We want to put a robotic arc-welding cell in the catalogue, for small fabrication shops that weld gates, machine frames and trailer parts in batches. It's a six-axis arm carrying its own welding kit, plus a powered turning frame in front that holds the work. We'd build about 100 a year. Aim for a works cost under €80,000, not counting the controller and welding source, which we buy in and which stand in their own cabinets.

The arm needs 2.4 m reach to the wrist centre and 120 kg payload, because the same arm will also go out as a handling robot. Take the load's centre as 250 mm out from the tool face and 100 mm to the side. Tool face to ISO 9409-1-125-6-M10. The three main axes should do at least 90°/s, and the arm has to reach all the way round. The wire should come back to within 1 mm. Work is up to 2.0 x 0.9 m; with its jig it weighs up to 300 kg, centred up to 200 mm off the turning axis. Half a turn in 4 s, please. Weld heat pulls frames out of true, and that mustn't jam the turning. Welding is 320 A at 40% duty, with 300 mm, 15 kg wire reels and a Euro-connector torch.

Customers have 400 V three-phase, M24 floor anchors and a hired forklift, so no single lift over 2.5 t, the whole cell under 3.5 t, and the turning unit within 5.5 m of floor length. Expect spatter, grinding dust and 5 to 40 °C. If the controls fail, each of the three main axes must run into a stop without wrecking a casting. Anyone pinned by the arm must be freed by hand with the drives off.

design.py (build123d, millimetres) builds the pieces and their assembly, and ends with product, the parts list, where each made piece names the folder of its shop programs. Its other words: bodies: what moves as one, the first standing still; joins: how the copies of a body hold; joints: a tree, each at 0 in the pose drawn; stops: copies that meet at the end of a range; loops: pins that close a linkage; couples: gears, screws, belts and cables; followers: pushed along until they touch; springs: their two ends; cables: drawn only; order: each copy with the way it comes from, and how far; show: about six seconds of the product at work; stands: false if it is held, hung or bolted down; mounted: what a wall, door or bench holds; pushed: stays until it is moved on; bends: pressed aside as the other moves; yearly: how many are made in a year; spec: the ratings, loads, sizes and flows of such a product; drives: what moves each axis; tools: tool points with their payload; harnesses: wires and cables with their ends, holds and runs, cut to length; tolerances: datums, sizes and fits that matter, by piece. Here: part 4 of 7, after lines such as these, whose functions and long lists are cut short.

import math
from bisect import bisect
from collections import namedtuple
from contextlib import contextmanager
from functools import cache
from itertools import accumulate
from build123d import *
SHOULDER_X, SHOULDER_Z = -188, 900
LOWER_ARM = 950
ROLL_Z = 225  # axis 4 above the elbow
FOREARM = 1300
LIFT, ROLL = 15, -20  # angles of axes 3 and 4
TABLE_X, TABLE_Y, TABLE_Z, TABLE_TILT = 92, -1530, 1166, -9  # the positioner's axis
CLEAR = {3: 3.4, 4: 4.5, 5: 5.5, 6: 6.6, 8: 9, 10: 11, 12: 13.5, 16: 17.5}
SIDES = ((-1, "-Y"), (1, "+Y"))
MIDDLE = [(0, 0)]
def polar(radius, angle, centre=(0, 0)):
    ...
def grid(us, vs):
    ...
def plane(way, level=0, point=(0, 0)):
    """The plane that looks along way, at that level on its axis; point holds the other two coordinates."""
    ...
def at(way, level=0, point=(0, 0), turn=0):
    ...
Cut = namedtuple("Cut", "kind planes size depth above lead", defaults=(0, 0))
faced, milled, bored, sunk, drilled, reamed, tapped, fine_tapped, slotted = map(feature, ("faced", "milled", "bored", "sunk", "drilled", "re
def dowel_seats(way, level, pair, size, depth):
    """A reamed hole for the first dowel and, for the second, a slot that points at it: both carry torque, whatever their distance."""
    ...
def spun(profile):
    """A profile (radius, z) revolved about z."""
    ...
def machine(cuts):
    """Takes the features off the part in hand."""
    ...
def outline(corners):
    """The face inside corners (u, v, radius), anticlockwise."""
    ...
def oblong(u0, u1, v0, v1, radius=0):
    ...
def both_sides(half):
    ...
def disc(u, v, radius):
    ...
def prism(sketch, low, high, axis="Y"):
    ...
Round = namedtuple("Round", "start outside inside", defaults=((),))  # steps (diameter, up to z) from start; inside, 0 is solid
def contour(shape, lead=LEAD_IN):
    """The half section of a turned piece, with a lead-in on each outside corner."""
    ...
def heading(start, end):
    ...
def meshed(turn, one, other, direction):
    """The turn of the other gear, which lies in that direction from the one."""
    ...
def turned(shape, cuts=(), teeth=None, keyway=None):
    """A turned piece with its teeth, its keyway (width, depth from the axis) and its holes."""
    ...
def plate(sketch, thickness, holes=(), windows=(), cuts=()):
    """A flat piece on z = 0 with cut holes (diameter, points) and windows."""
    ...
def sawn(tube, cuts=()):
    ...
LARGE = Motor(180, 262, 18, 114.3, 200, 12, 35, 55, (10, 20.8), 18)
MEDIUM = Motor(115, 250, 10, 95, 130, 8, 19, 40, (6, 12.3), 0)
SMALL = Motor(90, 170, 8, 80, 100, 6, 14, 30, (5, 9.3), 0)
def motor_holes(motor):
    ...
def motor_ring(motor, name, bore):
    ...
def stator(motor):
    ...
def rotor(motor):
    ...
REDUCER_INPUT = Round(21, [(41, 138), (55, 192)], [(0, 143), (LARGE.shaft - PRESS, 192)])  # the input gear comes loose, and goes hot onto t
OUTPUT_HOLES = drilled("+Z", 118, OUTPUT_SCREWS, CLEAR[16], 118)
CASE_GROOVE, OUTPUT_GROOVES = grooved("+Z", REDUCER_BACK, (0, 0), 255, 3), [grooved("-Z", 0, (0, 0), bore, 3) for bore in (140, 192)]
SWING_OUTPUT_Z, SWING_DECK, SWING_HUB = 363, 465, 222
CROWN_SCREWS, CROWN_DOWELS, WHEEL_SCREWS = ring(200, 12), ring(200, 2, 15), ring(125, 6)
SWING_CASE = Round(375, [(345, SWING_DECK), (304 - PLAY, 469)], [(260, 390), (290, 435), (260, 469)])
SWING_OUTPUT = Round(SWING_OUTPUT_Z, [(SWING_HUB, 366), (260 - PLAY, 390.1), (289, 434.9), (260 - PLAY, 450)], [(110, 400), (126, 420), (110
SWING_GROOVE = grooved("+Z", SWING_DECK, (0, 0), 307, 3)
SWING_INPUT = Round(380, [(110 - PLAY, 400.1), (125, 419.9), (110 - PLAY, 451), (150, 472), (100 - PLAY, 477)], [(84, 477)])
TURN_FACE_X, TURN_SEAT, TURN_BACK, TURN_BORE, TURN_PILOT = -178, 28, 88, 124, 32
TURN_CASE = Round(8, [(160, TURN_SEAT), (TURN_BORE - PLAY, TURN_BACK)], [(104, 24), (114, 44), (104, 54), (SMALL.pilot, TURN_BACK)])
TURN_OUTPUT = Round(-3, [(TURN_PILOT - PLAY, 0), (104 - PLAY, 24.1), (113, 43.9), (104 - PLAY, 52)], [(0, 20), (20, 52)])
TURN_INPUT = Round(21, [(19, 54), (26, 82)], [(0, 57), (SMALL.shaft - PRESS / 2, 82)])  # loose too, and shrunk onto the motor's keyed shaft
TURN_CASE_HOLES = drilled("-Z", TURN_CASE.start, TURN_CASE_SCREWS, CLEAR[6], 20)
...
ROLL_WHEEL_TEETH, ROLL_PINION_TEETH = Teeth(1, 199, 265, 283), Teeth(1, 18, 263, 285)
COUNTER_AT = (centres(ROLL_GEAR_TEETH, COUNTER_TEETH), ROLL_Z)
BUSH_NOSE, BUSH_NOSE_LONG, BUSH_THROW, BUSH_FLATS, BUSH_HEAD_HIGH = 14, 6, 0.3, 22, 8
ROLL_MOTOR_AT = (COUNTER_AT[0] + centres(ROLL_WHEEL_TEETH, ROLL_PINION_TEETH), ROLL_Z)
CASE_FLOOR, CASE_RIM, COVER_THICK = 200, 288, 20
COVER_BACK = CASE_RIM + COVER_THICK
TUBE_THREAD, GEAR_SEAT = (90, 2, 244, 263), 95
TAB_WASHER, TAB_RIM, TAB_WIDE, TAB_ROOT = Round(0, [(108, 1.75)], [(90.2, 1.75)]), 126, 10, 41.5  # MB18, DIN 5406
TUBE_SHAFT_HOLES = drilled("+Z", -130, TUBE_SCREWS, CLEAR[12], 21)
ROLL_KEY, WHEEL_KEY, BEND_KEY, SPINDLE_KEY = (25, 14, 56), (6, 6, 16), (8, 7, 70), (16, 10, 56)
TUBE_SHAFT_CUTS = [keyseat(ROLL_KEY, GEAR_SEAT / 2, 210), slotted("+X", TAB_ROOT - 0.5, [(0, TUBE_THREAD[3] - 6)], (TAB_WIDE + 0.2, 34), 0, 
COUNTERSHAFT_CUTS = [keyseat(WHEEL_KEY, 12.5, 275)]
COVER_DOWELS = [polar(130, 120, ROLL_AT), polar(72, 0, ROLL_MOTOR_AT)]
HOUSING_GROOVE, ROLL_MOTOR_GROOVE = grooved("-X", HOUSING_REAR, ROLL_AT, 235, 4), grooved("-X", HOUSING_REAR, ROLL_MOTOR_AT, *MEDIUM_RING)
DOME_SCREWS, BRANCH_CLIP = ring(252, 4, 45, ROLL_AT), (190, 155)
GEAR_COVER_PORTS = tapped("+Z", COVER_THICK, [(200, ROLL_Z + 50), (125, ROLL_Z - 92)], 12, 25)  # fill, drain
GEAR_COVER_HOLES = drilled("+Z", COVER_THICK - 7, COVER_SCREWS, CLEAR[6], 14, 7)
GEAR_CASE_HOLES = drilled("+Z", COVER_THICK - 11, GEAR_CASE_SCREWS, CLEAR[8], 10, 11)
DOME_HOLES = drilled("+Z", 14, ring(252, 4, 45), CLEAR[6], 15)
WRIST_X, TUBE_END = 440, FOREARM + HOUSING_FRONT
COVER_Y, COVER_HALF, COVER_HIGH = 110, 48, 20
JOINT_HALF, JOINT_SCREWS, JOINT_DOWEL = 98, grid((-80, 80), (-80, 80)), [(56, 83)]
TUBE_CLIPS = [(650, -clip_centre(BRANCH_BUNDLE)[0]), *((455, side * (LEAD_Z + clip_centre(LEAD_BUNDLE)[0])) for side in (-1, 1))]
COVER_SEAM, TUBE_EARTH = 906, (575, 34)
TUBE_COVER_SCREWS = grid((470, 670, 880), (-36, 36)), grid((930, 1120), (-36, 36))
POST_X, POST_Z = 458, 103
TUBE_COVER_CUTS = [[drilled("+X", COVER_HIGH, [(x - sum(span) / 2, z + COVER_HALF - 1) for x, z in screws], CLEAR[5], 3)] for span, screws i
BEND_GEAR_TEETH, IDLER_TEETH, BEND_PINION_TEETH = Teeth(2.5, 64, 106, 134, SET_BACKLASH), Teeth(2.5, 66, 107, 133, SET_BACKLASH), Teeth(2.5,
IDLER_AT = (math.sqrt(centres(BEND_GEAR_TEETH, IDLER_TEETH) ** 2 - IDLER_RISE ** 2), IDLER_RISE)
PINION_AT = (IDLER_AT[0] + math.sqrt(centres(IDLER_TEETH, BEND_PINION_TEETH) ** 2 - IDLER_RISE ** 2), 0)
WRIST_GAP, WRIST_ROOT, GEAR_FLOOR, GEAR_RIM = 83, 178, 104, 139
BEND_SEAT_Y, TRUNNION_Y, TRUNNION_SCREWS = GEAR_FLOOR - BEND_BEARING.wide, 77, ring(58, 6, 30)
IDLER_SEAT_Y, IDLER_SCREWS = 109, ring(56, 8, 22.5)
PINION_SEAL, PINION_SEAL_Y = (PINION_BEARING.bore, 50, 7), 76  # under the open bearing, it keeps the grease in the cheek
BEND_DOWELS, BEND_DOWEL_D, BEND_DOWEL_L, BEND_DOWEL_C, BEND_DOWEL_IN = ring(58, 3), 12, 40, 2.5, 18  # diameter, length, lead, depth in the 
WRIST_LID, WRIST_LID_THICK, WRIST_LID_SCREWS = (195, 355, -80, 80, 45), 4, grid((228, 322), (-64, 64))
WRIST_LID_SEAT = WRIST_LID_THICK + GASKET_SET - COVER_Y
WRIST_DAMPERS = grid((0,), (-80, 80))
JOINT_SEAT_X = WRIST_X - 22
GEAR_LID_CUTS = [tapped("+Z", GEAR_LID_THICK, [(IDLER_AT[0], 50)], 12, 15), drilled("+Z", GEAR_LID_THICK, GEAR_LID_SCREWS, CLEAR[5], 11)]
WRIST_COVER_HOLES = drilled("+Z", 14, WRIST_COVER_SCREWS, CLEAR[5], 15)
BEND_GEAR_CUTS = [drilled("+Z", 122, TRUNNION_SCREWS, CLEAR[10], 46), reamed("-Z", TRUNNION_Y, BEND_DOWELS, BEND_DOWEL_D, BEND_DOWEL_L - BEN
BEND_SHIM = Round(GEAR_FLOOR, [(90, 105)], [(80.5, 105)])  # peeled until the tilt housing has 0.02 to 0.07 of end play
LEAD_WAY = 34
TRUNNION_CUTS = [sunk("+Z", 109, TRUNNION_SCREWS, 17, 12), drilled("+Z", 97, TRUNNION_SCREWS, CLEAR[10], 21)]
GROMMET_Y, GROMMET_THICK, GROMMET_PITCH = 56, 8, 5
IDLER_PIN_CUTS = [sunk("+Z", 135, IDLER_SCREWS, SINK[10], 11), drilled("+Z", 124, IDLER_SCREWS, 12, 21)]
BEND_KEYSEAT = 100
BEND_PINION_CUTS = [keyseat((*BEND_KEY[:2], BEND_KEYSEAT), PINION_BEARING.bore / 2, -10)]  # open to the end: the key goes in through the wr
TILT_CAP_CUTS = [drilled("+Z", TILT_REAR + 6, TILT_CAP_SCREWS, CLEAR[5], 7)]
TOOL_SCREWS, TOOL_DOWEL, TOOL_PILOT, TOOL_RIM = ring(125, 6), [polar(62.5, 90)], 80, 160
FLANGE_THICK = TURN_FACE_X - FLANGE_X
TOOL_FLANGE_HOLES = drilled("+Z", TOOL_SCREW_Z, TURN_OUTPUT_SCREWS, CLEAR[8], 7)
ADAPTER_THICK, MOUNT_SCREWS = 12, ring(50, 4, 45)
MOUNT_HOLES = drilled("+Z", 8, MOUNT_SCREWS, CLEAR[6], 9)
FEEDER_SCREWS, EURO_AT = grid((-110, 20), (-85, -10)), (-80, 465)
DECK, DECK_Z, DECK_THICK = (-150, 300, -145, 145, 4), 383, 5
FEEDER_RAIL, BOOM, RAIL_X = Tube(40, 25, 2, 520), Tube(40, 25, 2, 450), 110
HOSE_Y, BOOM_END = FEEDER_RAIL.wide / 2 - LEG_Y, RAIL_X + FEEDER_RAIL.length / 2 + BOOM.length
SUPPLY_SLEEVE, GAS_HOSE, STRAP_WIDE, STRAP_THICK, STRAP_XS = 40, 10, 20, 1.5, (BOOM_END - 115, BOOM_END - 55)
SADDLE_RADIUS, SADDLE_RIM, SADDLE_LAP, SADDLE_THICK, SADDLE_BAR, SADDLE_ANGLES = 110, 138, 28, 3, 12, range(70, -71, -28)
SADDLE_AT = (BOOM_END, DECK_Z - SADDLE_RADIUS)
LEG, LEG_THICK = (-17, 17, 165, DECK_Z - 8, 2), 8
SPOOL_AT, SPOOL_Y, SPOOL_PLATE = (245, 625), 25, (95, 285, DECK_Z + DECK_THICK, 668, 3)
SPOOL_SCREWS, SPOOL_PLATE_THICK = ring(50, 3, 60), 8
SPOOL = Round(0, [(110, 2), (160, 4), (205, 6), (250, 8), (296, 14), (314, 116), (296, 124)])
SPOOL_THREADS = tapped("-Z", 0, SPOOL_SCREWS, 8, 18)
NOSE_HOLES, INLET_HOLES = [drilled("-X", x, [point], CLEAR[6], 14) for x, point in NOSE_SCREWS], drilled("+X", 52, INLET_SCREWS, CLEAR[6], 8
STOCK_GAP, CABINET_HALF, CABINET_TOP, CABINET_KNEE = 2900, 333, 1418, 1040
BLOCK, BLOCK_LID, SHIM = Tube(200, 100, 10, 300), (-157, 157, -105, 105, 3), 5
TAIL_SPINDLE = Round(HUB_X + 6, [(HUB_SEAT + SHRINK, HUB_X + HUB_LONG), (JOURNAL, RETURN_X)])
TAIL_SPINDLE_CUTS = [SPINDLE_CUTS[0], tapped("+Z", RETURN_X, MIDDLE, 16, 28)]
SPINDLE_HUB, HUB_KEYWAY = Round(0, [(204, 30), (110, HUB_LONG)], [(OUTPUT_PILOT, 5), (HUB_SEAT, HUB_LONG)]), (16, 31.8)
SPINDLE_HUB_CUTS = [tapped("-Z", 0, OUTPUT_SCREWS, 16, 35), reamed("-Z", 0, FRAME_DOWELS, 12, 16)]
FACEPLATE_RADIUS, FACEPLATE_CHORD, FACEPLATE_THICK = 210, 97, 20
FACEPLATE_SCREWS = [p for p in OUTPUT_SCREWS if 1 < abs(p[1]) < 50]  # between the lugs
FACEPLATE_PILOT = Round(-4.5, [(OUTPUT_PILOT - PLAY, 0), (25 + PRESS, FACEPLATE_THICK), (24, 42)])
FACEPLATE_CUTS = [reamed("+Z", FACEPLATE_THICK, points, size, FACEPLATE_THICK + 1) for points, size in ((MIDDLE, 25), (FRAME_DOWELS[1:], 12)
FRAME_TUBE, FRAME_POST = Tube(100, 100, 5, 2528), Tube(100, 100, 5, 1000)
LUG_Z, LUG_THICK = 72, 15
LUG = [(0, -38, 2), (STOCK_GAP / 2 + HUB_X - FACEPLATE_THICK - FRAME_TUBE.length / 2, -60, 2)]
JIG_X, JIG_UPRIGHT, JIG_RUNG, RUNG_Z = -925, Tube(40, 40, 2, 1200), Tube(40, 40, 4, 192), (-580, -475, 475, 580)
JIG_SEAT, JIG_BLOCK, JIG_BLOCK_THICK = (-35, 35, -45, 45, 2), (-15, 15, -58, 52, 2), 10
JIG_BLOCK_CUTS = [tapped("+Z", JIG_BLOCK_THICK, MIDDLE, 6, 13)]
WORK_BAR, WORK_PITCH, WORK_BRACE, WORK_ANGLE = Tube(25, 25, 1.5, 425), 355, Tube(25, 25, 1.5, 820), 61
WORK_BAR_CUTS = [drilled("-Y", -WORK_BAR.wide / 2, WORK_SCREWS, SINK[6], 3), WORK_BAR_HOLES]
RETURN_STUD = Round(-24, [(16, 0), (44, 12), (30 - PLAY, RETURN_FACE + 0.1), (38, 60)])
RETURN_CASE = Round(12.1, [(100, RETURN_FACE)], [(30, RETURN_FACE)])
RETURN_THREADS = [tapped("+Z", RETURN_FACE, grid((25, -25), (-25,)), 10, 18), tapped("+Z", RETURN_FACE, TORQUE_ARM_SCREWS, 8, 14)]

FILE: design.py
def make_tail_spindle():
    return turned(TAIL_SPINDLE, TAIL_SPINDLE_CUTS)


def make_spindle_hub():
    return turned(SPINDLE_HUB, SPINDLE_HUB_CUTS, keyway=HUB_KEYWAY)


def make_faceplate():
    return plate(disc(0, 0, FACEPLATE_RADIUS) & oblong(-FACEPLATE_CHORD, 250, -250, 250), FACEPLATE_THICK, [(CLEAR[16], FACEPLATE_SCREWS)], cuts=FACEPLATE_CUTS)


def make_faceplate_pilot():
    return turned(FACEPLATE_PILOT)


def make_frame_lug():
    return plate(outline(both_sides(LUG)), LUG_THICK)


def make_frame_tube():
    return sawn(FRAME_TUBE)


def make_frame_post():
    return sawn(FRAME_POST)


def make_frame_cap():
    return plate(oblong(-48, 48, -48, 48, 8), LID, [(4, MIDDLE)])


def make_jig_upright():
    return sawn(JIG_UPRIGHT)


def make_jig_rung():
    return sawn(JIG_RUNG)


def make_jig_seat():
    return plate(oblong(*JIG_SEAT), SHIM)


def make_jig_block():
    return plate(oblong(*JIG_BLOCK), JIG_BLOCK_THICK, cuts=JIG_BLOCK_CUTS)


def make_work_bar():
    return sawn(WORK_BAR, WORK_BAR_CUTS)


def make_work_brace():
    return sawn(WORK_BRACE)


CLAMP_SPAN = FRAME_TUBE.wide + SHIM + JIG_RUNG.wide
CLAMP_BOW = [(-CLAMP_SPAN - 16, -10, 3), (-CLAMP_SPAN, -10, 0), (-CLAMP_SPAN, 62, 3), (26, 62, 3), (26, -10, 3), (42, -10, 3), (46, 62, 0), (110, 62, 0), (110, 80, 3), (-CLAMP_SPAN - 20, 80, 8)]
CLAMP_THREAD, CLAMP_SPINDLE = tapped("+X", 42, MIDDLE, 10, 16, 2), Round(0, [(22, 6), (10, 70), (8, 105)])


def make_screw_clamp():
    with BuildPart() as clamp:
        add(prism(outline(CLAMP_BOW), -6, 6))
        machine([CLAMP_THREAD])
    return clamp.part


# ================================================================ bought pieces
def make_stop_sleeve():
    return spun(BELLOWS + [(radius, z + BELLOWS_WALL) for radius, z in reversed(BELLOWS)])


def make_swing_dowel():
    return turned(SWING_DOWEL)


def make_arm_damper():
    return plate(oblong(*ARM_DAMPER), DAMPER_HIGH)


def make_damper_plate():
    return plate(oblong(*ARM_DAMPER), DAMPER_PLATE, cuts=UNIT_THREADS["Damper plate"])


def make_needle_bearing():
    """The drawn cup with its needles, as one ring."""
    return turned(Round(0, [(NEEDLE_BEARING.outside, NEEDLE_BEARING.wide)], [(NEEDLE_BEARING.bore + 0.03, NEEDLE_BEARING.wide)]))


def make_wrist_washer():
    return turned(WRIST_WASHER)


def make_bend_shim():
    return turned(BEND_SHIM)


def make_lead_grommet():
    return plate(disc(0, 0, LEAD_WAY / 2 + 0.3), GROMMET_THICK, [(LEAD_BUNDLE, grid((0,), (-GROMMET_PITCH, GROMMET_PITCH)))])

def make_base_clip():
    return p_clip(BASE_BUNDLE)


def make_earth_washer():
    return turned(EARTH_WASHER)


def make_main_bearing_outer_ring():
    return race(MAIN_BEARING, True, UNIT_THREADS["Main bearing outer ring"])


def make_main_bearing_inner_ring():
    return race(MAIN_BEARING, False, [MAIN_BEARING_HOLES, *dowel_seats("-Z", 0, BRIM_DOWELS, 10, 11)])


def make_swing_reducer_case():
    return turned(SWING_CASE, [SWING_GROOVE, *UNIT_THREADS["Swing reducer case"]])


def make_swing_reducer_output():
    return turned(SWING_OUTPUT, [reamed("-Z", SWING_OUTPUT_Z, CROWN_DOWELS, 10, 20), *UNIT_THREADS["Swing reducer output"]])


def make_swing_reducer_input():
    return turned(SWING_INPUT, UNIT_THREADS["Swing reducer input"])


def make_swing_seal():
    return lip_seal(78, 100, 10)


def make_large_motor_stator():
    return stator(LARGE)


def make_large_motor_rotor():
    return rotor(LARGE)


def make_large_motor_brake():
    return motor_ring(LARGE, "brake", LARGE.shaft + 1)


def make_large_motor_resolver():
    return motor_ring(LARGE, "resolver", LARGE.shaft + 1)


def make_crank_damper():
    return turned(CRANK_DAMPER)


def make_trunk_clip():
    return p_clip(TRUNK_BUNDLE)


def make_small_gland():
    return gland(12, 6)


def make_large_gland():
    return gland(20, 12)


def make_triple_gland():
    # Its insert closes round each of three 4 mm cables, and is drawn as one bore round them
    return gland(20, 8.6)


def make_crank_bearing_outer_ring():
    return race(CRANK_BEARING, True)


def make_crank_bearing_inner_ring():
    return race(CRANK_BEARING, False)


def make_crank_dowel():
    return turned(CRANK_DOWEL)


def make_reducer_input():
    return keyed_input(REDUCER_INPUT, LARGE)


def make_arm_clip():
    return p_clip(ARM_BUNDLE)


def make_roll_bearing_outer_ring():
    return cup(ROLL_BEARING, ROLL_TAPER)


def make_roll_bearing_inner_ring():
    return cone(ROLL_BEARING, ROLL_TAPER)


def make_tube_seal():
    return lip_seal(190, 220, 15)


def make_guide_seal():
    return lip_seal(45, 62, 8)


def make_roll_key():
    return parallel_key(*ROLL_KEY)


def make_case_dowel():
    return turned(CASE_DOWEL)


def make_counter_bearing_outer_ring():
    """It keeps the rollers, drawn as a closed ring, between its two ribs."""
    wide, rib = COUNTER_BEARING.wide, COUNTER_RIBS[1]
    return turned(Round(0, [(COUNTER_BEARING.outside, wide)], [(rib, COUNTER_ROLLERS[0]), (COUNTER_RACEWAY + 0.03, COUNTER_ROLLERS[1]), (rib, wide)]))


def make_counter_bearing_inner_ring():
    """It slides into the rollers, up to its one rib."""
    wide = COUNTER_BEARING.wide
    return turned(Round(0, [(COUNTER_RACEWAY, COUNTER_ROLLERS[1] + COUNTER_FLOAT), (COUNTER_RIBS[0], wide)], [(COUNTER_BEARING.bore, wide)]))


def make_tube_nut():
    return lock_nut(90, 120, 16)


def make_tab_washer():
    """One outer tab is bent into a slot of the nut."""
    (_, thick), bore = TAB_WASHER.outside[0], TAB_WASHER.inside[0][0]
    with BuildPart() as washer:
        add(spun(contour(TAB_WASHER, 0)))
        add(prism(oblong(TAB_ROOT, bore / 2 + 1, -TAB_WIDE / 2, TAB_WIDE / 2), 0, thick, "Z"))
        add([Rot(0, 0, 360 * k / 19) * prism(oblong(bore / 2 + 1, TAB_RIM / 2, -3.8, 3.8), 0, thick, "Z") for k in range(1, 19)])
        add(prism(outline([(bore / 2 + 1, 0, 0), (59, 0, 2), (59, 7, 0), (59 - thick, 7, 0), (59 - thick, thick, 0), (bore / 2 + 1, thick, 0)]), -3.8, 3.8))
    return washer.part


def make_wheel_key():
    return parallel_key(*WHEEL_KEY)


def make_branch_clip():
    return p_clip(BRANCH_BUNDLE)


def make_elbow_inner_seal():
    return lip_seal(60, 80, 8)


def make_bolt_m16x40():
    return hexagon(24, 10, shank=(16, 40))


def make_elbow_bearing_outer_ring():
    return cup(ELBOW_BEARING, ELBOW_TAPER)


def make_elbow_bearing_inner_ring():
    return cone(ELBOW_BEARING, ELBOW_TAPER)


def make_elbow_nut():
    return lock_nut(55, 75, 11)


def make_elbow_outer_seal():
    return lip_seal(45, 110, 8)


def make_rod_bearing_outer_ring():
    return race(ROD_BEARING, True)


def make_rod_bearing_inner_ring():
    return race(ROD_BEARING, False)


def make_end_washer():
    return turned(END_WASHER)


def make_guide_bush():
    return turned(GUIDE_BUSH)


def make_ear_bearing_outer_ring():
    return race(EAR_BEARING, True)


def make_ear_bearing_inner_ring():
    return race(EAR_BEARING, False)


def make_wrist_damper():
    return turned(WRIST_DAMPER)


def make_turn_reducer_case():
    return turned(TURN_CASE, [TURN_CASE_HOLES, *UNIT_THREADS["Turn reducer case"]])


def make_turn_reducer_output():
    return turned(TURN_OUTPUT, UNIT_THREADS["Turn reducer output"])


def make_turn_reducer_input():
    return keyed_input(TURN_INPUT, SMALL)


def make_small_motor_stator():
    return stator(SMALL)


def make_small_motor_rotor():
    return rotor(SMALL)


def make_small_motor_brake():
    return motor_ring(SMALL, "brake", SMALL.shaft + 1)


def make_small_motor_resolver():
    return motor_ring(SMALL, "resolver", SMALL.shaft + 1)


def make_pinion_seal():
    return lip_seal(*PINION_SEAL)


def make_bend_dowel():
    with BuildPart() as pin:
        with Locations((0, 0, BEND_DOWEL_C)):
            Cylinder(BEND_DOWEL_D / 2, BEND_DOWEL_L - BEND_DOWEL_C, align=(Align.CENTER, Align.CENTER, Align.MIN))
        fillet(pin.edges().sort_by(Axis.Z)[-1], 0.08 * BEND_DOWEL_D)  # the end that is struck
        Cone(BEND_DOWEL_D / 2 - BEND_DOWEL_C * math.tan(math.radians(15)), BEND_DOWEL_D / 2, BEND_DOWEL_C, align=(Align.CENTER, Align.CENTER, Align.MIN))  # the lead
    return pin.part


def make_pinion_bearing_outer_ring():
    return race(PINION_BEARING, True)


def make_pinion_bearing_inner_ring():
    return race(PINION_BEARING, False)


def make_bend_bearing_outer_ring():
    return race(BEND_BEARING, True)


def make_bend_bearing_inner_ring():
    return race(BEND_BEARING, False)


def make_bevel_gearbox_output():
    return turned(BEVEL_OUTPUT, keyway=BEND_KEYWAY)


def make_bevel_gearbox_input():
    return keyed_input(BEVEL_INPUT, MEDIUM)


def make_medium_motor_stator():
    return stator(MEDIUM)


def make_medium_motor_rotor():
    return rotor(MEDIUM)


def make_medium_motor_brake():
    return motor_ring(MEDIUM, "brake", MEDIUM.shaft + 1)


def make_medium_motor_resolver():
    return motor_ring(MEDIUM, "resolver", MEDIUM.shaft + 1)


def make_bend_key():
    return parallel_key(*BEND_KEY)


def make_idler_bearing_outer_ring():
    return race(IDLER_BEARING, True)


def make_idler_bearing_inner_ring():
    return race(IDLER_BEARING, False)


def make_wire_spool():
    return turned(SPOOL, [SPOOL_THREADS])


def make_tool_dowel():
    return turned(TOOL_DOWEL_PIN)


def make_adapter_washer():
    return turned(ADAPTER_WASHER)


def make_lead_clip():
    return p_clip(LEAD_BUNDLE)


def make_cover_spacer():
    return turned(COVER_SPACER)


def make_bolt_m16x50():
    return hexagon(24, 10, shank=(16, 50))


def make_nut_m16():
    return hexagon(24, 14.8, 16)


def make_spindle_key():
    return parallel_key(*SPINDLE_KEY)


def make_return_coupling_stud():
    return turned(RETURN_STUD)


def make_return_coupling_case():
    return turned(RETURN_CASE, RETURN_THREADS)


def make_arm_washer():
    return turned(ARM_WASHER)


def make_clamp_spindle():
    return turned(CLAMP_SPINDLE)


def make_clamp_handle():
    return turned(CLAMP_HANDLE)


# ================================================================ where each copy goes, in the order of assembly
PLACES, BODIES, JOINS, STEPS = {}, {"ground": []}, [], [[]]
UP, DOWN = Vector(0, 0, 1), Vector(0, 0, -1)
ORIGIN = Location()
ON_SHOULDER = Pos(SHOULDER_X, 0, SHOULDER_Z)
ON_ELBOW = ON_SHOULDER * Pos(0, 0, LOWER_ARM)
ON_ARM = ON_ELBOW * Rot(0, LIFT, 0)
ON_WRIST = ON_ARM * Pos(-FOREARM, 0, ROLL_Z) * Rot(ROLL, 0, 0)
ON_TOOL = ON_WRIST * Rot(-ROLL, 0, 0)
ON_BED = Pos(TABLE_X, TABLE_Y, 0)
ON_FRAME = ON_BED * Pos(0, 0, TABLE_Z) * Rot(TABLE_TILT, 0, 0)
ON_HEAD, ON_TAIL = (ON_BED * Rot(0, 0, turn) * Pos(STOCK_GAP / 2, 0, 0) for turn in (180, 0))


def spot(frame, *point):
    return (frame * Pos(*point)).position


def toward(frame, *way):
    return spot(frame, *(way or (0, 0, 1))) - frame.position


def place(piece, body, *frames):
    known = PLACES.setdefault(piece, [])
    names = [f"{piece}-{len(known) + k + 1}" for k in range(len(frames))]
    known.extend(frames)
    BODIES.setdefault(body, []).extend(names)
    return names


def put(names, way, travel=150):
    """One step; way is where the copies come from, or a list of moves from their place outward."""
    STEPS[-1].append({"put": names, "path": way} if isinstance(way, list) else {"put": names, "from": way, "travel": travel})


def join(kind, one, *others):
    JOINS.extend([one, other, kind] for other in others)


def fit(piece, body, frames, way=None, travel=150, **joins):
    """Places copies and puts them on in one step, along their own z unless a way is given."""
    frames = frames if isinstance(frames, list) else [frames]
    names = place(piece, body, *frames)
    put(names, toward(frames[0]) if way is None else way, travel)
    for name in names:
        for kind, others in joins.items():
            join(kind, name, *([others] if isinstance(others, str) else others))
    return names[0] if len(names) == 1 else names


def unit(parts, way, travel=150):
    names = [place(*part)[0] for part in parts]
    put(names, way, travel)
    return names


def bearing(kind, frame, outer, inner, way=None):
    """outer, inner: the body of each ring and the copy that it is pressed to."""
    rings = unit([(f"{kind} outer ring", outer[0], frame), (f"{kind} inner ring", inner[0], frame)], toward(frame) if way is None else way, 260)
    for name, (_, *seats) in zip(rings, (outer, inner)):
        join("press", name, *seats)
    return rings


def seats(way, level, points):
    return Cut("seat", [plane(way, level, p) for p in points], 0, 0)


def screws(size, length, body, frame, holes, kind="Screw", travel=0, then=()):
    """They come along their axes, after the moves in then, which are counted outward."""
    frames, travel = [frame * p.location for p in holes.planes], travel or length + 2
    return fit(f"{kind} M{size}x{length}", body, frames, [toward(frames[0]) * travel, *then] if then else None, travel)


def sealed(body, frame, *grooves, then=()):
    for groove in grooves:
        where = frame * groove.planes[0].location * Pos(0, 0, -groove.depth / 2)
        fit("O-ring {}x{}".format(*groove.size), body, where, [toward(where) * 20, *then])


EARTH_POINTS = {}


def earthed(name, body, frame, then=()):
    """A toothed washer and a screw for a ring lug, whose wire leaves along x."""
    fit("Earth washer", body, frame, [toward(frame) * 20, *then])
    screw = screws(6, 12, body, frame, seats("+Z", TOOTHED_WASHER + LUG_TONGUE, MIDDLE), travel=20, then=then)
    EARTH_POINTS[name] = {"on": screw, "by": "ring M6", "at": spot(frame, 0, 0, TOOTHED_WASHER), "out": toward(frame, 1, 0, 0), "row": toward(frame)}


GLAND_HOLDS = {}


def fit_glands(body, frame, cuts, *cables, large="Large gland"):
    for cable, (size, hole) in zip(cables, ((cut.size, frame * p.location) for cut in cuts for p in cut.planes)):
        name = fit({20: large, 12: "Small gland"}[size], body, hole, [toward(hole) * 20])
        GLAND_HOLDS[cable + " gland"] = {"by": name, "at": spot(hole, 0, 0, 10), "along": toward(hole)}


@contextmanager
def aside(name, way, travel):
    STEPS.append([])
    yield
    steps = STEPS.pop()
    STEPS[-1].append({"group": name, "steps": steps})
    put(["@" + name], way, travel)


MOTORS = {}


def motor(axis, kind, body, frame, key=0, route=()):
    size, length = {"Large": (LARGE, 35), "Medium": (MEDIUM, 25), "Small": (SMALL, 20)}[kind]
    parts = [(f"{kind} motor stator", body, frame), (f"{kind} motor rotor", f"rotor {axis}", frame * Rot(0, 0, key)), (f"{kind} motor brake", body, frame), (f"{kind} motor resolver", body, frame)]
    MOTORS[axis] = (body, frame, *unit(parts, [toward(frame) * -60, *route] if route else -toward(frame), size.reach + 40)[:2])
    screws(size.screw, length, body, frame, motor_holes(size), travel=size.length + 45, then=route)


def geared_motor(axis, kind, gear, body, frame, face, route=()):
    """The reducer's input gear goes onto the motor on the bench, and slides into mesh with it."""
    with aside(f"motor {axis}", [toward(frame) * face, *route], 0):
        motor(axis, kind, body, frame * at("-Z", face), route=route)
        fixing = STEPS[-1].pop()
        fit(gear, f"rotor {axis}", frame, -toward(frame), press=MOTORS[axis][3])
    STEPS[-1].append(fixing)


def keyed(axis):
    join("press", *BODIES[f"rotor {axis}"][::-1])


def cycloid_reducer(axis, frame, fixed, moving, turn=0):
    with aside(f"reducer {axis}", toward(frame), 220):
        unit([("Reducer case", fixed, frame), ("Reducer output", moving, frame * Rot(0, 0, turn))], toward(frame))
        sealed(fixed, frame, CASE_GROOVE)
        sealed(moving, frame, *OUTPUT_GROOVES)
    screws(16, 140, moving, frame * Rot(0, 0, turn), OUTPUT_HOLES, travel=220)


def cycloid_motor(axis, frame, fixed, route=()):
    """The motor plate, whose screws hold the reducer too, and the large motor with the input gear on it; route leads them into a cabinet."""
    fit("Motor plate", fixed, frame, [toward(frame) * 70, *route] if route else None)
    screws(16, 60, fixed, frame, MOTOR_PLATE_HOLES, travel=115, then=route)
    fit("Oil plug", fixed, [frame * p.location for p in OIL_PORTS.planes], [toward(frame) * 20, *route])
    sealed(fixed, frame, MOTOR_GROOVE, then=route)
    geared_motor(axis, "Large", "Reducer input", fixed, frame, MOTOR_FACE, route)


def last_put():
    return STEPS[-1][-1]["put"][0]


def upright(side, level, point=(0, 0)):
    """Looks out to that side, with its y up."""
    return at("+Y" if side > 0 else "-Y", side * level, point, 180 * (side > 0))


def key(name, body, frame, seat, shaft, route=()):
    frame = frame * seat.planes[0].location
    return fit(name, body, frame, [toward(frame) * 40, *route] if route else None, 20, press=shaft)


# ---- base and axis 1
fit("Base", "ground", ORIGIN)
ON_BASE_CLIP, ON_STOP = at("+Z", BASE_RIB_TOP, BASE_CLIP, 90), Pos(STOP_X, 0, STOP_PIVOT_Z)
fit("Base clip", "ground", ON_BASE_CLIP, travel=400)
screws(6, 12, "ground", ON_BASE_CLIP, seats("+Z", CLIP_FOOT, MIDDLE))
earthed("base earth", "ground", at("+Z", BASE_RIB_TOP, EARTH_AT))
fit("Stop pin", "stop pin", ON_STOP, travel=260)
fit("Stop shaft", "ground", ON_STOP * at("+X"), travel=170, press="Base-1")
fit("Stop sleeve", "stop pin", at("+Z", BASE_DECK, (STOP_X, 0)), press="Stop pin-1")
fit("Panel gasket", "ground", [at(TAIL, 0, (side * PANEL_Y, 0)) for side, _ in SIDES])
ON_PANEL, ON_BRAKE_PANEL = (at(TAIL, GASKET_SET, (side * PANEL_Y, 0)) for side, _ in SIDES)
ON_BRAKE_BOARD = ON_BRAKE_PANEL * at("+Z", -STANDOFF_WASHER - STANDOFF - BOARD, BRAKE_BOARD_AT)
with aside("connector plate", toward(ON_PANEL), 120):
    fit("Connector plate", "ground", ON_PANEL)
    for name, point, size, length, holes in (("Power socket", POWER_SOCKET_AT, 4, 10, POWER_SOCKET_HOLES), ("Signal socket", SIGNAL_SOCKET_AT, 3, 8, SIGNAL_SOCKET_HOLES)):
        fit(name, "ground", ON_PANEL * at("+Z", PANEL, point))
        screws(size, length, "ground", ON_PANEL * at("+Z", PANEL, point), holes)
screws(6, 16, "ground", ON_PANEL, seats("+Z", PANEL, PANEL_SCREWS))
with aside("brake plate", toward(ON_BRAKE_PANEL), 120):
    fit("Brake plate", "ground", ON_BRAKE_PANEL)
    fit("Button skin", "ground", ON_BRAKE_PANEL * at("+Z", PANEL, BRAKE_BOARD_AT))
    fit("Button guard", "ground", ON_BRAKE_PANEL * at("+Z", PANEL + SKIN_SET, BRAKE_BOARD_AT))
    screws(4, 10, "ground", ON_BRAKE_PANEL, seats("+Z", PANEL + SKIN_SET + GUARD_THICK, moved(GUARD_SCREWS, BRAKE_BOARD_AT)))
    for name, level in (("Standoff washer", 0), ("Standoff", -STANDOFF_WASHER)):
        fit(name, "ground", [ON_BRAKE_PANEL * at("-Z", level, p) for p in moved(BRAKE_BOARD_SCREWS, BRAKE_BOARD_AT)], travel=20)
    fit("Brake board", "ground", ON_BRAKE_BOARD, -toward(ON_BRAKE_PANEL))
    screws(3, 6, "ground", ON_BRAKE_BOARD, seats("-Z", 0, BRAKE_BOARD_SCREWS))
screws(6, 16, "ground", ON_BRAKE_PANEL, seats("+Z", PANEL, PANEL_SCREWS))
fit("Swing dowel", "ground", [at("+Z", MEMBRANE_Z - 14, p) for p in BRIM_DOWELS], press="Base-1")
CROWN_Z = MEMBRANE_Z + MEMBRANE_HIGH
with aside("swing reducer", UP, 200):
    unit([("Swing reducer case", "turret", ORIGIN), ("Swing reducer output", "ground", ORIGIN), ("Swing reducer input", "swing wheel", ORIGIN)], UP)
    fit("Swing dowel", "ground", [at("-Z", SWING_OUTPUT_Z + 19, p) for p in CROWN_DOWELS], press="Swing reducer output-1")
    fit("Membrane", "ground", at("+Z", MEMBRANE_Z), DOWN)
    fit("Crown ring", "ground", at("+Z", CROWN_Z - CROWN_RING_THICK), DOWN)
    screws(12, 25, "ground", ORIGIN, seats("-Z", CROWN_Z - CROWN_RING_THICK, CROWN_SCREWS), travel=100)
    fit("Swing wheel", "swing wheel", ORIGIN)
    screws(8, 25, "swing wheel", ORIGIN, SWING_WHEEL_CUTS[0])
    fit("Swing seal", "swing wheel", at("+Z", WHEEL_WEB_Z - 10.5), press="Swing wheel-1")
    sealed("turret", ORIGIN, SWING_GROOVE)
bearing("Main bearing", at("+Z", BEARING_Z), ("turret",), ("ground",))
screws(12, 70, "ground", at("+Z", BEARING_Z), MAIN_BEARING_HOLES)
fit("Turret", "turret", ORIGIN, travel=250)
screws(10, 40, "turret", ORIGIN, SWING_CASE_HOLES, travel=120)
screws(12, 60, "turret", ORIGIN, seats("+Z", FLANGE_SCREW_Z, OUTER_SCREWS), travel=260)
for cut, length in zip(SPARE_THREADS, (16, 10)):
    screws(cut.size, length, "turret", ORIGIN, cut)
fit("Cable tube", "turret", ORIGIN, travel=200, glue="Turret-1")
fit("Oil plug", "turret", SWING_PORT.planes[0].location, travel=15)
sealed("turret", ORIGIN, SWING_MOTOR_GROOVE)
fit("Neck lid", "turret", NECK_FACE.location, travel=12)
screws(6, 12, "turret", NECK_FACE.location, seats("+Z", LID, NECK_LID_SCREWS))
with aside("swing motor", UP, 300):
    turn = meshed(0, SWING_WHEEL_TEETH, SWING_PINION_TEETH, SWING_MOTOR_ANGLE)
    motor(1, "Large", "turret", at("-Z", SWING_MOTOR_Z, SWING_MOTOR_AT, 90), -90 - turn)
    motor_fixing = STEPS[-1].pop()
    fit("Swing pinion", "rotor 1", at("+Z", 0, SWING_MOTOR_AT, turn), DOWN, press=MOTORS[1][3])
STEPS[-1].append(motor_fixing)
fit("Crank damper", "turret", [p.location for p in CRANK_DAMPER_THREADS.planes], travel=30)
ON_BRACKET = at("+Z", FLOOR_Z, (-100, -75), 90)
fit("Cable bracket", "turret", ON_BRACKET)
screws(6, 12, "turret", ON_BRACKET, CABLE_BRACKET_CUTS[0])
ON_TRUNK_CLIP = ON_BRACKET * at("+X", CABLE_BRACKET.legs[0], CABLE_BRACKET_CLIP, -90)
fit("Trunk clip", "turret", ON_TRUNK_CLIP, travel=30)
screws(6, 8, "turret", ON_TRUNK_CLIP, seats("+Z", CLIP_FOOT, MIDDLE))
ON_PLUG_BRACKET = at("+Z", FLOOR_Z, PLUG_BRACKET_AT)
fit("Plug bracket", "turret", ON_PLUG_BRACKET, travel=750)
screws(6, 12, "turret", ON_PLUG_BRACKET, PLUG_BRACKET_CUTS[0], travel=750)
FROM_FRONT = Vector(-400, 0, 0)
ON_BOX, ON_RIM = (at("+Z", FLOOR_Z + level, (BOX_FRONT, 0)) for level in (0, BOX_HIGH))
ON_BOARD_WALL = ON_RIM * Rot(0, 90, 0)
ON_MEASURE_BOARD = at("+Z", FLOOR_Z + BOX_SHEET + STANDOFF_WASHER + STANDOFF, MEASURE_BOARD_AT)
with aside("board box", [UP * 5, FROM_FRONT], 0):
    trough = fit("Board wall", "turret", ON_BOARD_WALL, UP)
    ends = [fit("Hood end", "turret", ON_BOX * at("-Y", side * BOX_HALF + BOX_SHEET * (side < 0)), Vector(0, side, 0), weld=trough) for side, _ in SIDES]
    fit("Board rim", "turret", ON_RIM, weld=[trough, *ends])
    for name, level in (("Standoff washer", -STANDOFF - STANDOFF_WASHER), ("Standoff", -STANDOFF)):
        fit(name, "turret", [ON_MEASURE_BOARD * at("+Z", level, p) for p in MEASURE_SCREWS])
    fit("Measurement board", "turret", ON_MEASURE_BOARD)
    screws(3, 6, "turret", ON_MEASURE_BOARD, seats("+Z", BOARD, MEASURE_SCREWS))
    fit_glands("turret", ON_BOARD_WALL, BOARD_GLAND_THREADS, *BOARD_GLANDS, large="Triple gland")
screws(6, 12, "turret", ON_BOARD_WALL, BOARD_WALL_HOLES, travel=150)
for name, cut in (("Arm signal", PLUG_BRACKET_CUTS[2]), ("Arm power", PLUG_BRACKET_CUTS[1])):
    frame = ON_PLUG_BRACKET * cut.planes[0].location
    fit(name + " socket", "turret", frame, [DOWN * 30, FROM_FRONT])
    fit(name + " nut", "turret", frame, travel=30)
TURRET_WIRED = last_put()
ON_HOOD = ON_RIM * Pos(0, 0, BOX_SHEET + GASKET_SET)
fit("Hood gasket", "turret", ON_RIM * Pos(0, 0, BOX_SHEET), [UP * 20, FROM_FRONT])
fit("Board hood", "turret", ON_HOOD, [UP * 20, FROM_FRONT])
screws(5, 10, "turret", ON_HOOD, seats("+Z", LID, HOOD_SCREWS), travel=20, then=[FROM_FRONT])

# ---- shoulder
ON_CRANK_SHAFT = ON_SHOULDER * at("+Y")
with aside("lower arm", [UP * 170, Vector(-360, 0, 0), UP * 600], 0):
    fit("Lower arm", "lower arm", ON_SHOULDER)
    earthed("arm earth", "lower arm", ON_SHOULDER * ARM_EARTH)
    bearing("Crank bearing", ON_SHOULDER * at("+Y", CRANK_SEAT_Y), ("lower arm",), ("crank", "Crank shaft-1"))
    fit("Crank", "crank", ON_SHOULDER, DOWN, 320)
    with aside("crank shaft", toward(ON_CRANK_SHAFT), 150):
        fit("Crank shaft", "crank", ON_CRANK_SHAFT)
        fit("Crank dowel", "crank", [ON_CRANK_SHAFT * at("-Z", CRANK_HUB_Y + 16, p) for p in SHAFT_DOWELS], press="Crank shaft-1")
    screws(16, 100, "crank", ON_CRANK_SHAFT, CRANK_SHAFT_HOLES)
for (side, _), seat, holes in zip(SIDES, DAMPER_SEATS, DAMPER_HOLES):
    buffer = unit([("Damper plate", "turret", seat), ("Arm damper", "turret", seat * Pos(0, 0, DAMPER_PLATE))], [toward(seat) * 10, Vector(side * 150, 0, 0)])
    join("glue", *buffer)  # it comes bonded to its plate
    screws(8, 50, "turret", ORIGIN, holes)
for (side, way), axis, link in zip(SIDES, (2, 3), ("lower arm", "crank")):
    cycloid_reducer(axis, upright(side, HUB_Y, SHOULDER), "turret", link)
    cycloid_motor(axis, upright(side, HUB_Y, SHOULDER), "turret")
    frame = upright(side, CHEEK_OUT, GLAND_AT)
    fit("Gland plate", "turret", frame)
    screws(6, 20, "turret", frame, seats("+Z", GLAND_THICK, GLAND_SCREWS))
    fit_glands("turret", frame, GLAND_PLATE_CUTS, f"motor {axis}", f"resolver {axis}")
    frame = upright(side, RING_Y, SHOULDER)
    with aside(f"fork pockets {axis}", toward(frame), 400):
        bracket = fit("Pocket bracket", "turret", frame)
        fit("Fork pocket", "turret", [frame * Pos(x, POCKET_AT[1], POCKET_THICK + FORK_POCKET.wide / 2) * Rot(90, 0, 0) for x in (-POCKET_AT[0], POCKET_AT[0])], toward(frame), weld=bracket)
    screws(12, 30, "turret", frame, seats("+Z", POCKET_THICK, POCKET_SCREWS))
SHOULDER_BUILT = last_put()

# ---- upper arm with axis 4
REAR = toward(ON_ARM, 1, 0, 0)
ON_SHAFT = ON_ARM * at("+X", 0, ROLL_AT, ROLL)
COUNTER_TURN = meshed(ROLL, ROLL_GEAR_TEETH, COUNTER_TEETH, 0)
ON_COUNTER = ON_ARM * at("+X", 0, COUNTER_AT, COUNTER_TURN)
# The countershaft's roller bearings come apart: on the bench the outer rings are pressed into case and cover, and the inner rings onto the shaft
IN_CASE, IN_COVER = ON_COUNTER * at("+Z", CASE_FLOOR - COUNTER_BEARING.wide), ON_COUNTER * at("-Z", CASE_RIM + COUNTER_BEARING.wide)

with aside("upper arm", UP, 300):
    fit("Elbow housing", "upper arm", ON_ARM)
    bearing("Roll bearing", ON_SHAFT * at("-Z", FRONT_SEAT), ("upper arm", "Elbow housing-1"), ("tube", "Tube shaft-1"))
    fit("Tube seal", "upper arm", ON_SHAFT * Pos(0, 0, HOUSING_FRONT), -REAR, press="Elbow housing-1")
    with aside("tube", -REAR, 450):
        fit("Arm tube", "tube", ON_WRIST)
        fit("Tube shaft", "tube", ON_SHAFT)
        screws(12, 40, "tube", ON_SHAFT, TUBE_SHAFT_HOLES)
        fit("Guide seal", "tube", ON_SHAFT * at("-Z", TUBE_THREAD[3]), REAR, press="Tube shaft-1")
    fit("Roll spacer", "tube", ON_SHAFT, travel=360)
    bearing("Roll bearing", ON_SHAFT * at("+Z", REAR_SEAT), ("upper arm", "Elbow housing-1"), ("tube", "Tube shaft-1"))
    key("Roll key", "tube", ON_SHAFT, TUBE_SHAFT_CUTS[0], "Tube shaft-1")
    fit("Swing dowel", "upper arm", ON_ARM * at("+X", HOUSING_REAR - 12, CASE_PIVOT), press="Elbow housing-1")
    with aside("gear case", REAR, 150):
        fit("Gear case", "upper arm", ON_ARM)
        sealed("upper arm", ON_ARM, HOUSING_GROOVE, ROLL_MOTOR_GROOVE)
        fit("Case dowel", "upper arm", [ON_ARM * at("+X", CASE_RIM - 10, p) for p in COVER_DOWELS], press="Gear case-1")
        fit("Counter bearing outer ring", "upper arm", IN_CASE, press="Gear case-1")
    ON_BUSH = ON_ARM * at("-X", BUSH_SEAT_X, BUSH_AT, 90)
    fit("Eccentric bush", "upper arm", ON_BUSH, travel=60)
    screws(8, 55, "upper arm", ON_BUSH, seats("+Z", BUSH_HEAD_HIGH, MIDDLE))
    fit("Roll gear", "tube", ON_SHAFT, press="Tube shaft-1")
    fit("Tab washer", "tube", ON_SHAFT * Pos(0, 0, ROLL_GEAR_TEETH.end))
    fit("Tube nut", "tube", ON_SHAFT * Pos(0, 0, ROLL_GEAR_TEETH.end + TAB_WASHER.outside[0][1]))
    with aside("countershaft", REAR, 150):
        fit("Countershaft", "countershaft", ON_COUNTER)
        key("Wheel key", "countershaft", ON_COUNTER, COUNTERSHAFT_CUTS[0], "Countershaft-1")
        fit("Roll wheel", "countershaft", ON_COUNTER, press="Countershaft-1")
        for frame in (IN_CASE, IN_COVER):
            fit("Counter bearing inner ring", "countershaft", frame, -toward(frame), press="Countershaft-1")
    ON_COVER = ON_ARM * at("+X", CASE_RIM)
    with aside("gear cover", REAR, 150):
        cover = fit("Gear cover", "upper arm", ON_COVER)
        fit("Needle bearing", "upper arm", ON_COVER * at("+Z", 1, ROLL_MOTOR_AT), -REAR, press=cover)
        fit("Counter bearing outer ring", "upper arm", IN_COVER, press=cover)
    screws(6, 25, "upper arm", ON_COVER, GEAR_COVER_HOLES)
    screws(8, 130, "upper arm", ON_COVER, GEAR_CASE_HOLES)
    fit("Oil plug", "upper arm", [ON_COVER * p.location for p in GEAR_COVER_PORTS.planes], travel=15)
    fit("Guide tube", "upper arm", ON_SHAFT, glue="Gear cover-1")
    fit("Guide liner", "upper arm", ON_SHAFT, press="Guide tube-1")
    ON_LID = ON_ARM * at("-Y", -LID_Y - GASKET_SET, LID_AT)
    fit("Lid gasket", "upper arm", ON_ARM * at("-Y", -LID_Y, LID_AT))
    fit("Housing lid", "upper arm", ON_LID)
    screws(6, 12, "upper arm", ON_LID, seats("+Z", LID, LID_SCREWS))
for side, way in SIDES:
    frame = ON_ELBOW * at(way)
    fit("Elbow inner seal", "lower arm", frame * Pos(0, 0, EAR_IN + 2), press="Lower arm-1")
    shaft = fit("Elbow shaft", "upper arm", frame, press="Elbow housing-1")
    fit("Elbow washer", "upper arm", frame * at("-Z", LUG_SEAT), [toward(frame) * -10, Vector(-250, 0, 0)])
    screws(16, 40, "upper arm", frame, seats("-Z", LUG_SEAT - ELBOW_WASHER.outside[0][1], MIDDLE), "Bolt", then=[Vector(-250, 0, 0)])
    bearing("Elbow bearing", frame * Pos(0, 0, ELBOW_SEAT_Y), ("lower arm", "Lower arm-1"), ("upper arm", shaft))
    fit("Elbow nut", "upper arm", frame * Pos(0, 0, ELBOW_NUT_Y), travel=200)
    fit("Elbow outer seal", "lower arm", frame * at("-Z", EAR_Y - 1), toward(frame), press="Lower arm-1")

# ---- rod, counterweight and balancers
ON_ROD = ON_SHOULDER * Pos(CRANK_PIN[0], 0, CRANK_PIN[1])
ROD_LINKS = list(zip(ROD_EYES, ("crank", "upper arm"), ("Crank-1", "Elbow housing-1")))
with aside("rod", Vector(1, 0, 0.25).normalized(), 250):
    fit("Parallel rod", "rod", ON_ROD)
    for k, (eye, link, _) in enumerate(ROD_LINKS):
        bearing("Rod bearing", ON_ROD * at("+Y", -ROD_BEARING.wide / 2, eye), ("rod", "Parallel rod-1"), (link, f"Rod pin-{k + 1}"))
        for _, way in SIDES:
            fit("Rod spacer", link, ON_ROD * at(way, 0, eye))
for eye, link, fork in ROD_LINKS:
    fit("Rod pin", link, ON_ROD * at("+Y", 0, eye), Vector(0, -1, 0), 170, press=fork)
    fit("End washer", link, ON_ROD * at("+Y", PIN_END, eye), travel=40)
    screws(12, 25, link, ON_ROD, seats("+Y", PIN_END + END_WASHER.outside[0][1], [eye]), travel=60)
fit("Counterweight", "crank", ON_SHOULDER, Vector(1, 0, 0))
screws(16, 60, "crank", ON_SHOULDER, seats("-X", CRANK_BACK, WEIGHT_SCREWS), travel=70, then=[UP * 300])
BALANCERS = [(side, way, f"{name} cylinder", f"{name} piston") for (side, way), name in zip(SIDES, ("near", "far"))]
SPRINGS = {"Balancer spring": OUTER_SPRING, "Inner balancer spring": INNER_SPRING}
for k, (side, way, cylinder, piston) in enumerate(BALANCERS):
    frame, eye = ON_ELBOW * Pos(0, side * BALANCER_Y, 0), Pos(SHOULDER_X, side * BALANCER_Y, BALANCER_Z)
    with aside(cylinder, Vector(0, side, 0), 300):
        tube = fit("Balancer tube", cylinder, frame)
        cap = fit("Balancer end cap", cylinder, frame, DOWN, weld=tube)
        fit("Guide bush", cylinder, frame * Pos(0, 0, INNER_SEAT), travel=600, press=cap)
        fit("Spring guide", cylinder, frame * Pos(0, 0, SPRING_SEAT), travel=600)
        for name, spring in SPRINGS.items():
            fit(name, cylinder, frame * Pos(0, 0, spring.seat), travel=600)
        with aside(piston, UP, 600):
            fit("Piston rod", piston, frame)
            fit("Piston", piston, frame)
            screws(16, 50, piston, frame, seats("+Z", PISTON.inside[0][1], MIDDLE))
        with aside(f"{cylinder} head", UP, 100):
            cap = fit("Balancer top cap", cylinder, frame)
            ear = fit("Balancer ear", cylinder, frame * upright(side, EAR_BEARING.wide / 2 - EAR_THICK), UP, weld=cap)
            bearing("Ear bearing", frame * upright(side, -EAR_BEARING.wide / 2), (cylinder, ear), ("upper arm", f"Elbow shaft-{k + 1}"))
        screws(6, 35, cylinder, frame, TOP_CAP_CUTS[0])
        unit([("Rod end", piston, eye), ("Rod end ball", "turret", eye)], DOWN)
    fit("End washer", "upper arm", ON_ELBOW * at(way, side * SHAFT_END_Y))
    screws(12, 25, "upper arm", ON_ELBOW, seats(way, side * (SHAFT_END_Y + 4), MIDDLE))
    fit("Balancer pin", "turret", at(way, 0, BALANCER_AT), travel=60)
    screws(12, 60, "turret", ORIGIN, seats(way, side * BALANCER_PIN.inside[0][1], [BALANCER_AT]))

# ---- wrist
FAR = toward(ON_WRIST, 0, 1, 0)
IDLER_TURN = meshed(0, BEND_GEAR_TEETH, IDLER_TEETH, -heading((0, 0), IDLER_AT))
ON_IDLER = ON_WRIST * at("+Y", 0, IDLER_AT)
ON_PINION = ON_WRIST * at("+Y", 0, PINION_AT, meshed(IDLER_TURN, IDLER_TEETH, BEND_PINION_TEETH, -heading(IDLER_AT, PINION_AT)))
ON_BEVEL, ON_TURN, ON_FLANGE = ON_WRIST * at("+X", PINION_AT[0]), ON_WRIST * at("+X", TURN_FACE_X), ON_TOOL * at("-X", TURN_FACE_X)
# The bearings of trunnion, gear and pinion are pressed on at the bench, and drop into the warmed housing with them
with aside("wrist", -REAR, 300):
    fit("Wrist housing", "tube", ON_WRIST)
    fit("Wrist damper", "tube", [ON_WRIST * at("-X", WRIST_ROOT, p) for p in WRIST_DAMPERS], travel=30)
    with aside("tilt housing", -REAR, 300):
        fit("Tilt housing", "tilt", ON_WRIST)
        with aside("turn drive", -REAR, 300):
            unit([("Turn reducer case", "tilt", ON_TURN), ("Turn reducer output", "flange", ON_TURN * Rot(0, 0, -ROLL))], REAR)
            geared_motor(6, "Small", "Turn reducer input", "tilt", ON_TURN, TURN_BACK)
        screws(6, 30, "tilt", ON_TURN, TURN_CASE_HOLES)
        fit("Lead grommet", "tilt", ON_WRIST * at("-Y", GROMMET_THICK / 2 - GROMMET_Y), press="Tilt housing-1")
        fit("Tilt cap", "tilt", ON_WRIST * at("+X"))
        screws(5, 16, "tilt", ON_WRIST * at("+X"), TILT_CAP_CUTS[0])
        fit("Tool flange", "flange", ON_FLANGE)
        screws(8, 20, "flange", ON_FLANGE, TOOL_FLANGE_HOLES)
    fit("Pinion seal", "tube", ON_PINION * Pos(0, 0, PINION_SEAL_Y), press="Wrist housing-1")
    fit("Bend dowel", "tilt", [ON_WRIST * at("+Y", TRUNNION_Y - BEND_DOWEL_IN, p) for p in BEND_DOWELS], press=["Tilt housing-1", "Bend gear-1"])
    for way, name, length, holes in (("-Y", "Trunnion", 35, TRUNNION_CUTS[1]), ("+Y", "Bend gear", 60, BEND_GEAR_CUTS[0])):
        with aside(name.lower(), toward(ON_WRIST * at(way)), 150):
            fit(name, "tilt", ON_WRIST * at(way))
            if name == "Trunnion":
                fit("Bend shim", "tilt", ON_WRIST * at(way), FAR)
            bearing("Bend bearing", ON_WRIST * at(way) * Pos(0, 0, BEND_SEAT_Y), ("tube", "Wrist housing-1"), ("tilt", name + "-1"), -toward(ON_WRIST * at(way)))
        screws(10, length, "tilt", ON_WRIST * at(way), holes)
    fit("Trunnion liner", "tilt", ON_WRIST * at("-Y"), press="Trunnion-1")
    unit([("Bevel gearbox case", "tube", ON_BEVEL), ("Bevel gearbox output", "bend pinion", ON_PINION), ("Bevel gearbox input", "rotor 5", ON_BEVEL)], REAR, 260)
    screws(8, 35, "tube", ON_BEVEL, BEVEL_HOLES)
    motor(5, "Medium", "tube", ON_BEVEL * at("-Z", BEVEL_BACK, turn=90), -90)
    keyed(5)
    with aside("bend pinion", FAR, 200):
        fit("Bend pinion", "bend pinion", ON_PINION, press="Bevel gearbox output-1")
        bearing("Pinion bearing", ON_PINION * Pos(0, 0, GEAR_FLOOR - PINION_BEARING.wide), ("tube", "Wrist housing-1"), ("bend pinion", "Bend pinion-1"), -FAR)
    fit("Bend key", "bend pinion", ON_PINION * BEND_PINION_CUTS[0].planes[0].location * Pos(0, (BEND_KEYSEAT - BEND_KEY[2]) / 2, 0), -FAR, 200, press="Bend pinion-1")
    with aside("idler", FAR, 100):
        fit("Idler", "idler", ON_IDLER * Rot(0, 0, IDLER_TURN))
        bearing("Idler bearing", ON_IDLER * Pos(0, 0, IDLER_SEAT_Y), ("idler", "Idler-1"), ("tube", "Idler pin-1"))
        fit("Idler pin", "tube", ON_IDLER)
        fit("Idler spacer", "tube", ON_IDLER, -FAR)
    screws(10, 40, "tube", ON_IDLER, IDLER_PIN_CUTS[1])
    fit("Wrist gear lid", "tube", ON_WRIST * at("+Y", GEAR_RIM))
    screws(5, 20, "tube", ON_WRIST * at("+Y", GEAR_RIM), GEAR_LID_CUTS[1])
    fit("Oil plug", "tube", ON_WRIST * at("+Y", GEAR_RIM) * GEAR_LID_CUTS[0].planes[0].location, travel=15)
    fit("Wrist gasket", "tube", ON_WRIST * at("-Y", WRIST_LID_SEAT))
    fit("Wrist lid", "tube", ON_WRIST * at("-Y", WRIST_LID_THICK - COVER_Y))
    screws(8, 20, "tube", ON_WRIST, seats("-Y", -COVER_Y, WRIST_LID_SCREWS))
    fit("Centring ring", "tube", ON_WRIST * at("+X"))
    fit("Case dowel", "tube", ON_WRIST * at("+X", WRIST_X - 11, JOINT_DOWEL[0]), press="Wrist housing-1")
for y, z in JOINT_SCREWS:
    fit("Wrist washer", "tube", ON_WRIST * at("-X", JOINT_SEAT_X, (y, z)), [REAR * -20, toward(ON_WRIST, 0, y, z)])
    screws(12, 50, "tube", ON_WRIST, seats("-X", JOINT_SEAT_X - WRIST_WASHER.outside[0][1], [(y, z)]), travel=54, then=[toward(ON_WRIST, 0, y, z)])

# ---- welding kit
ABOVE = toward(ON_ARM)
with aside("feeder", ABOVE, 300):
    deck = fit("Feeder deck", "upper arm", ON_ARM * at("+Z", DECK_Z))
    for side, way in SIDES:
        frame = ON_ARM * Pos(RAIL_X, side * (LEG_Y - FEEDER_RAIL.wide / 2), DECK_Z - FEEDER_RAIL.high / 2)
        rail = fit("Feeder rail", "upper arm", frame, -ABOVE, weld=deck)
        fit("Feeder leg", "upper arm", [ON_ARM * upright(side, LEG_Y, (x, 0)) for x in LEG_X], weld=rail)
        if side < 0:
            boom = fit("Hose boom", "upper arm", frame * Pos((FEEDER_RAIL.length + BOOM.length) / 2, 0, 0), REAR, weld=rail)
    bars = fit("Saddle bar", "upper arm", [ON_ARM * at("+Y", HOSE_Y, polar(SADDLE_RADIUS - SADDLE_BAR / 2, angle, SADDLE_AT)) for angle in SADDLE_ANGLES])
    between_cheeks = STEPS[-1].pop()
    for side, _ in SIDES:
        fit("Saddle cheek", "upper arm", ON_ARM * at("-Y", HOSE_Y + side * BOOM.wide / 2 + SADDLE_THICK * (side > 0), SADDLE_AT), Vector(0, side, 0), weld=[boom, *bars])
    STEPS[-1].insert(-1, between_cheeks)
    fit("Spool plate", "upper arm", ON_ARM * at("-Y", SPOOL_Y), ABOVE, weld=deck)
    fit("Wire spool", "upper arm", ON_ARM * at("+Y", SPOOL_Y, SPOOL_AT))
    screws(8, 20, "upper arm", ON_ARM, seats("-Y", SPOOL_Y - SPOOL_PLATE_THICK, moved(SPOOL_SCREWS, SPOOL_AT)))
    for name, way in (("Wire feeder", ABOVE), ("Feeder front", -REAR), ("Feeder inlets", REAR)):
        fit(name, "upper arm", ON_ARM, way)
    for length, holes in zip((20, 20, 12), (*NOSE_HOLES, INLET_HOLES)):
        screws(6, length, "upper arm", ON_ARM, holes)
    screws(6, 12, "upper arm", ON_ARM, seats("-Z", DECK_Z, FEEDER_SCREWS))
for side, way in SIDES:
    screws(8, 20, "upper arm", ON_ARM, seats(way, side * (LEG_Y + LEG_THICK), grid(LEG_X, LEG_SCREW_Z)))
STEPS[-1].append({"put": place("Hose strap", "upper arm", *(ON_ARM * at("+X", x, (HOSE_Y, DECK_Z)) for x in STRAP_XS)), "in_place": "tied"})
for strap in STEPS[-1][-1]["put"]:
    join("tie", strap, boom)
with aside("roll motor", -REAR, 150):
    turn = meshed(COUNTER_TURN, ROLL_WHEEL_TEETH, ROLL_PINION_TEETH, 0)
    motor(4, "Medium", "upper arm", ON_ARM * at("+X", HOUSING_REAR, ROLL_MOTOR_AT), turn)
    motor_fixing = STEPS[-1].pop()
    fit("Roll pinion", "rotor 4", ON_ARM * at("+X", 0, ROLL_MOTOR_AT, turn), press=MOTORS[4][3])
STEPS[-1].append(motor_fixing)
ON_POST = ON_WRIST * at("+Z", POST_Z, (POST_X, 0))
fit("Lead post", "tube", ON_POST)
ON_ADAPTER = ON_FLANGE * Pos(0, 0, FLANGE_THICK)
fit("Tool dowel", "flange", ON_ADAPTER * at("+Z", -9, TOOL_DOWEL[0]), press="Tool flange-1")
fit("Torch adapter", "flange", ON_ADAPTER)
fit("Adapter washer", "flange", [ON_ADAPTER * at("+Z", ADAPTER_THICK, p) for p in TOOL_SCREWS], travel=10)
screws(10, 25, "flange", ON_ADAPTER, seats("+Z", ADAPTER_THICK + PLAIN_WASHER, TOOL_SCREWS))
unit([("Collision mount", "flange", ON_ADAPTER * Pos(0, 0, ADAPTER_THICK)), ("Torch holder", "flange", ON_TOOL), ("Torch", "flange", ON_TOOL)], -REAR)
screws(6, 20, "flange", ON_ADAPTER * Pos(0, 0, ADAPTER_THICK), MOUNT_HOLES)

# ---- clips and covers, after the upper harness
LAST_BEFORE_HARNESS = last_put()
for name, frame in (("Arm clip", ON_ARM * at("-Z", TAIL_SLOT[3], HOUSING_CLIP, -90)), ("Branch clip", ON_COVER * at("+Z", COVER_THICK, BRANCH_CLIP, -90))):
    fit(name, "upper arm", frame, [toward(frame) * 20, REAR * 500])
    screws(6, 12, "upper arm", frame, seats("+Z", CLIP_FOOT, MIDDLE), travel=34, then=[REAR * 500])
for name, point, turn in zip(("Branch clip", "Lead clip", "Lead clip"), TUBE_CLIPS, (90, 90, -90)):
    fit(name, "tube", ON_WRIST * at("-Y", -COVER_Y, point, turn))
screws(6, 12, "tube", ON_WRIST, seats("-Y", -COVER_Y - CLIP_FOOT, TUBE_CLIPS))
earthed("tube earth", "tube", ON_WRIST * at("-Y", -COVER_Y, TUBE_EARTH))
fit("Cover spacer", "tube", [ON_WRIST * at("-Y", -COVER_Y, p) for points in TUBE_COVER_SCREWS for p in points])
fit("Cable dome", "upper arm", ON_ARM * at("+X", COVER_BACK, ROLL_AT), travel=200)
screws(6, 25, "upper arm", ON_ARM * at("+X", COVER_BACK, ROLL_AT), DOME_HOLES)
fit("Wrist cover", "tube", ON_WRIST * at("-Y", -COVER_Y))
screws(5, 25, "tube", ON_WRIST * at("-Y", -COVER_Y), WRIST_COVER_HOLES)
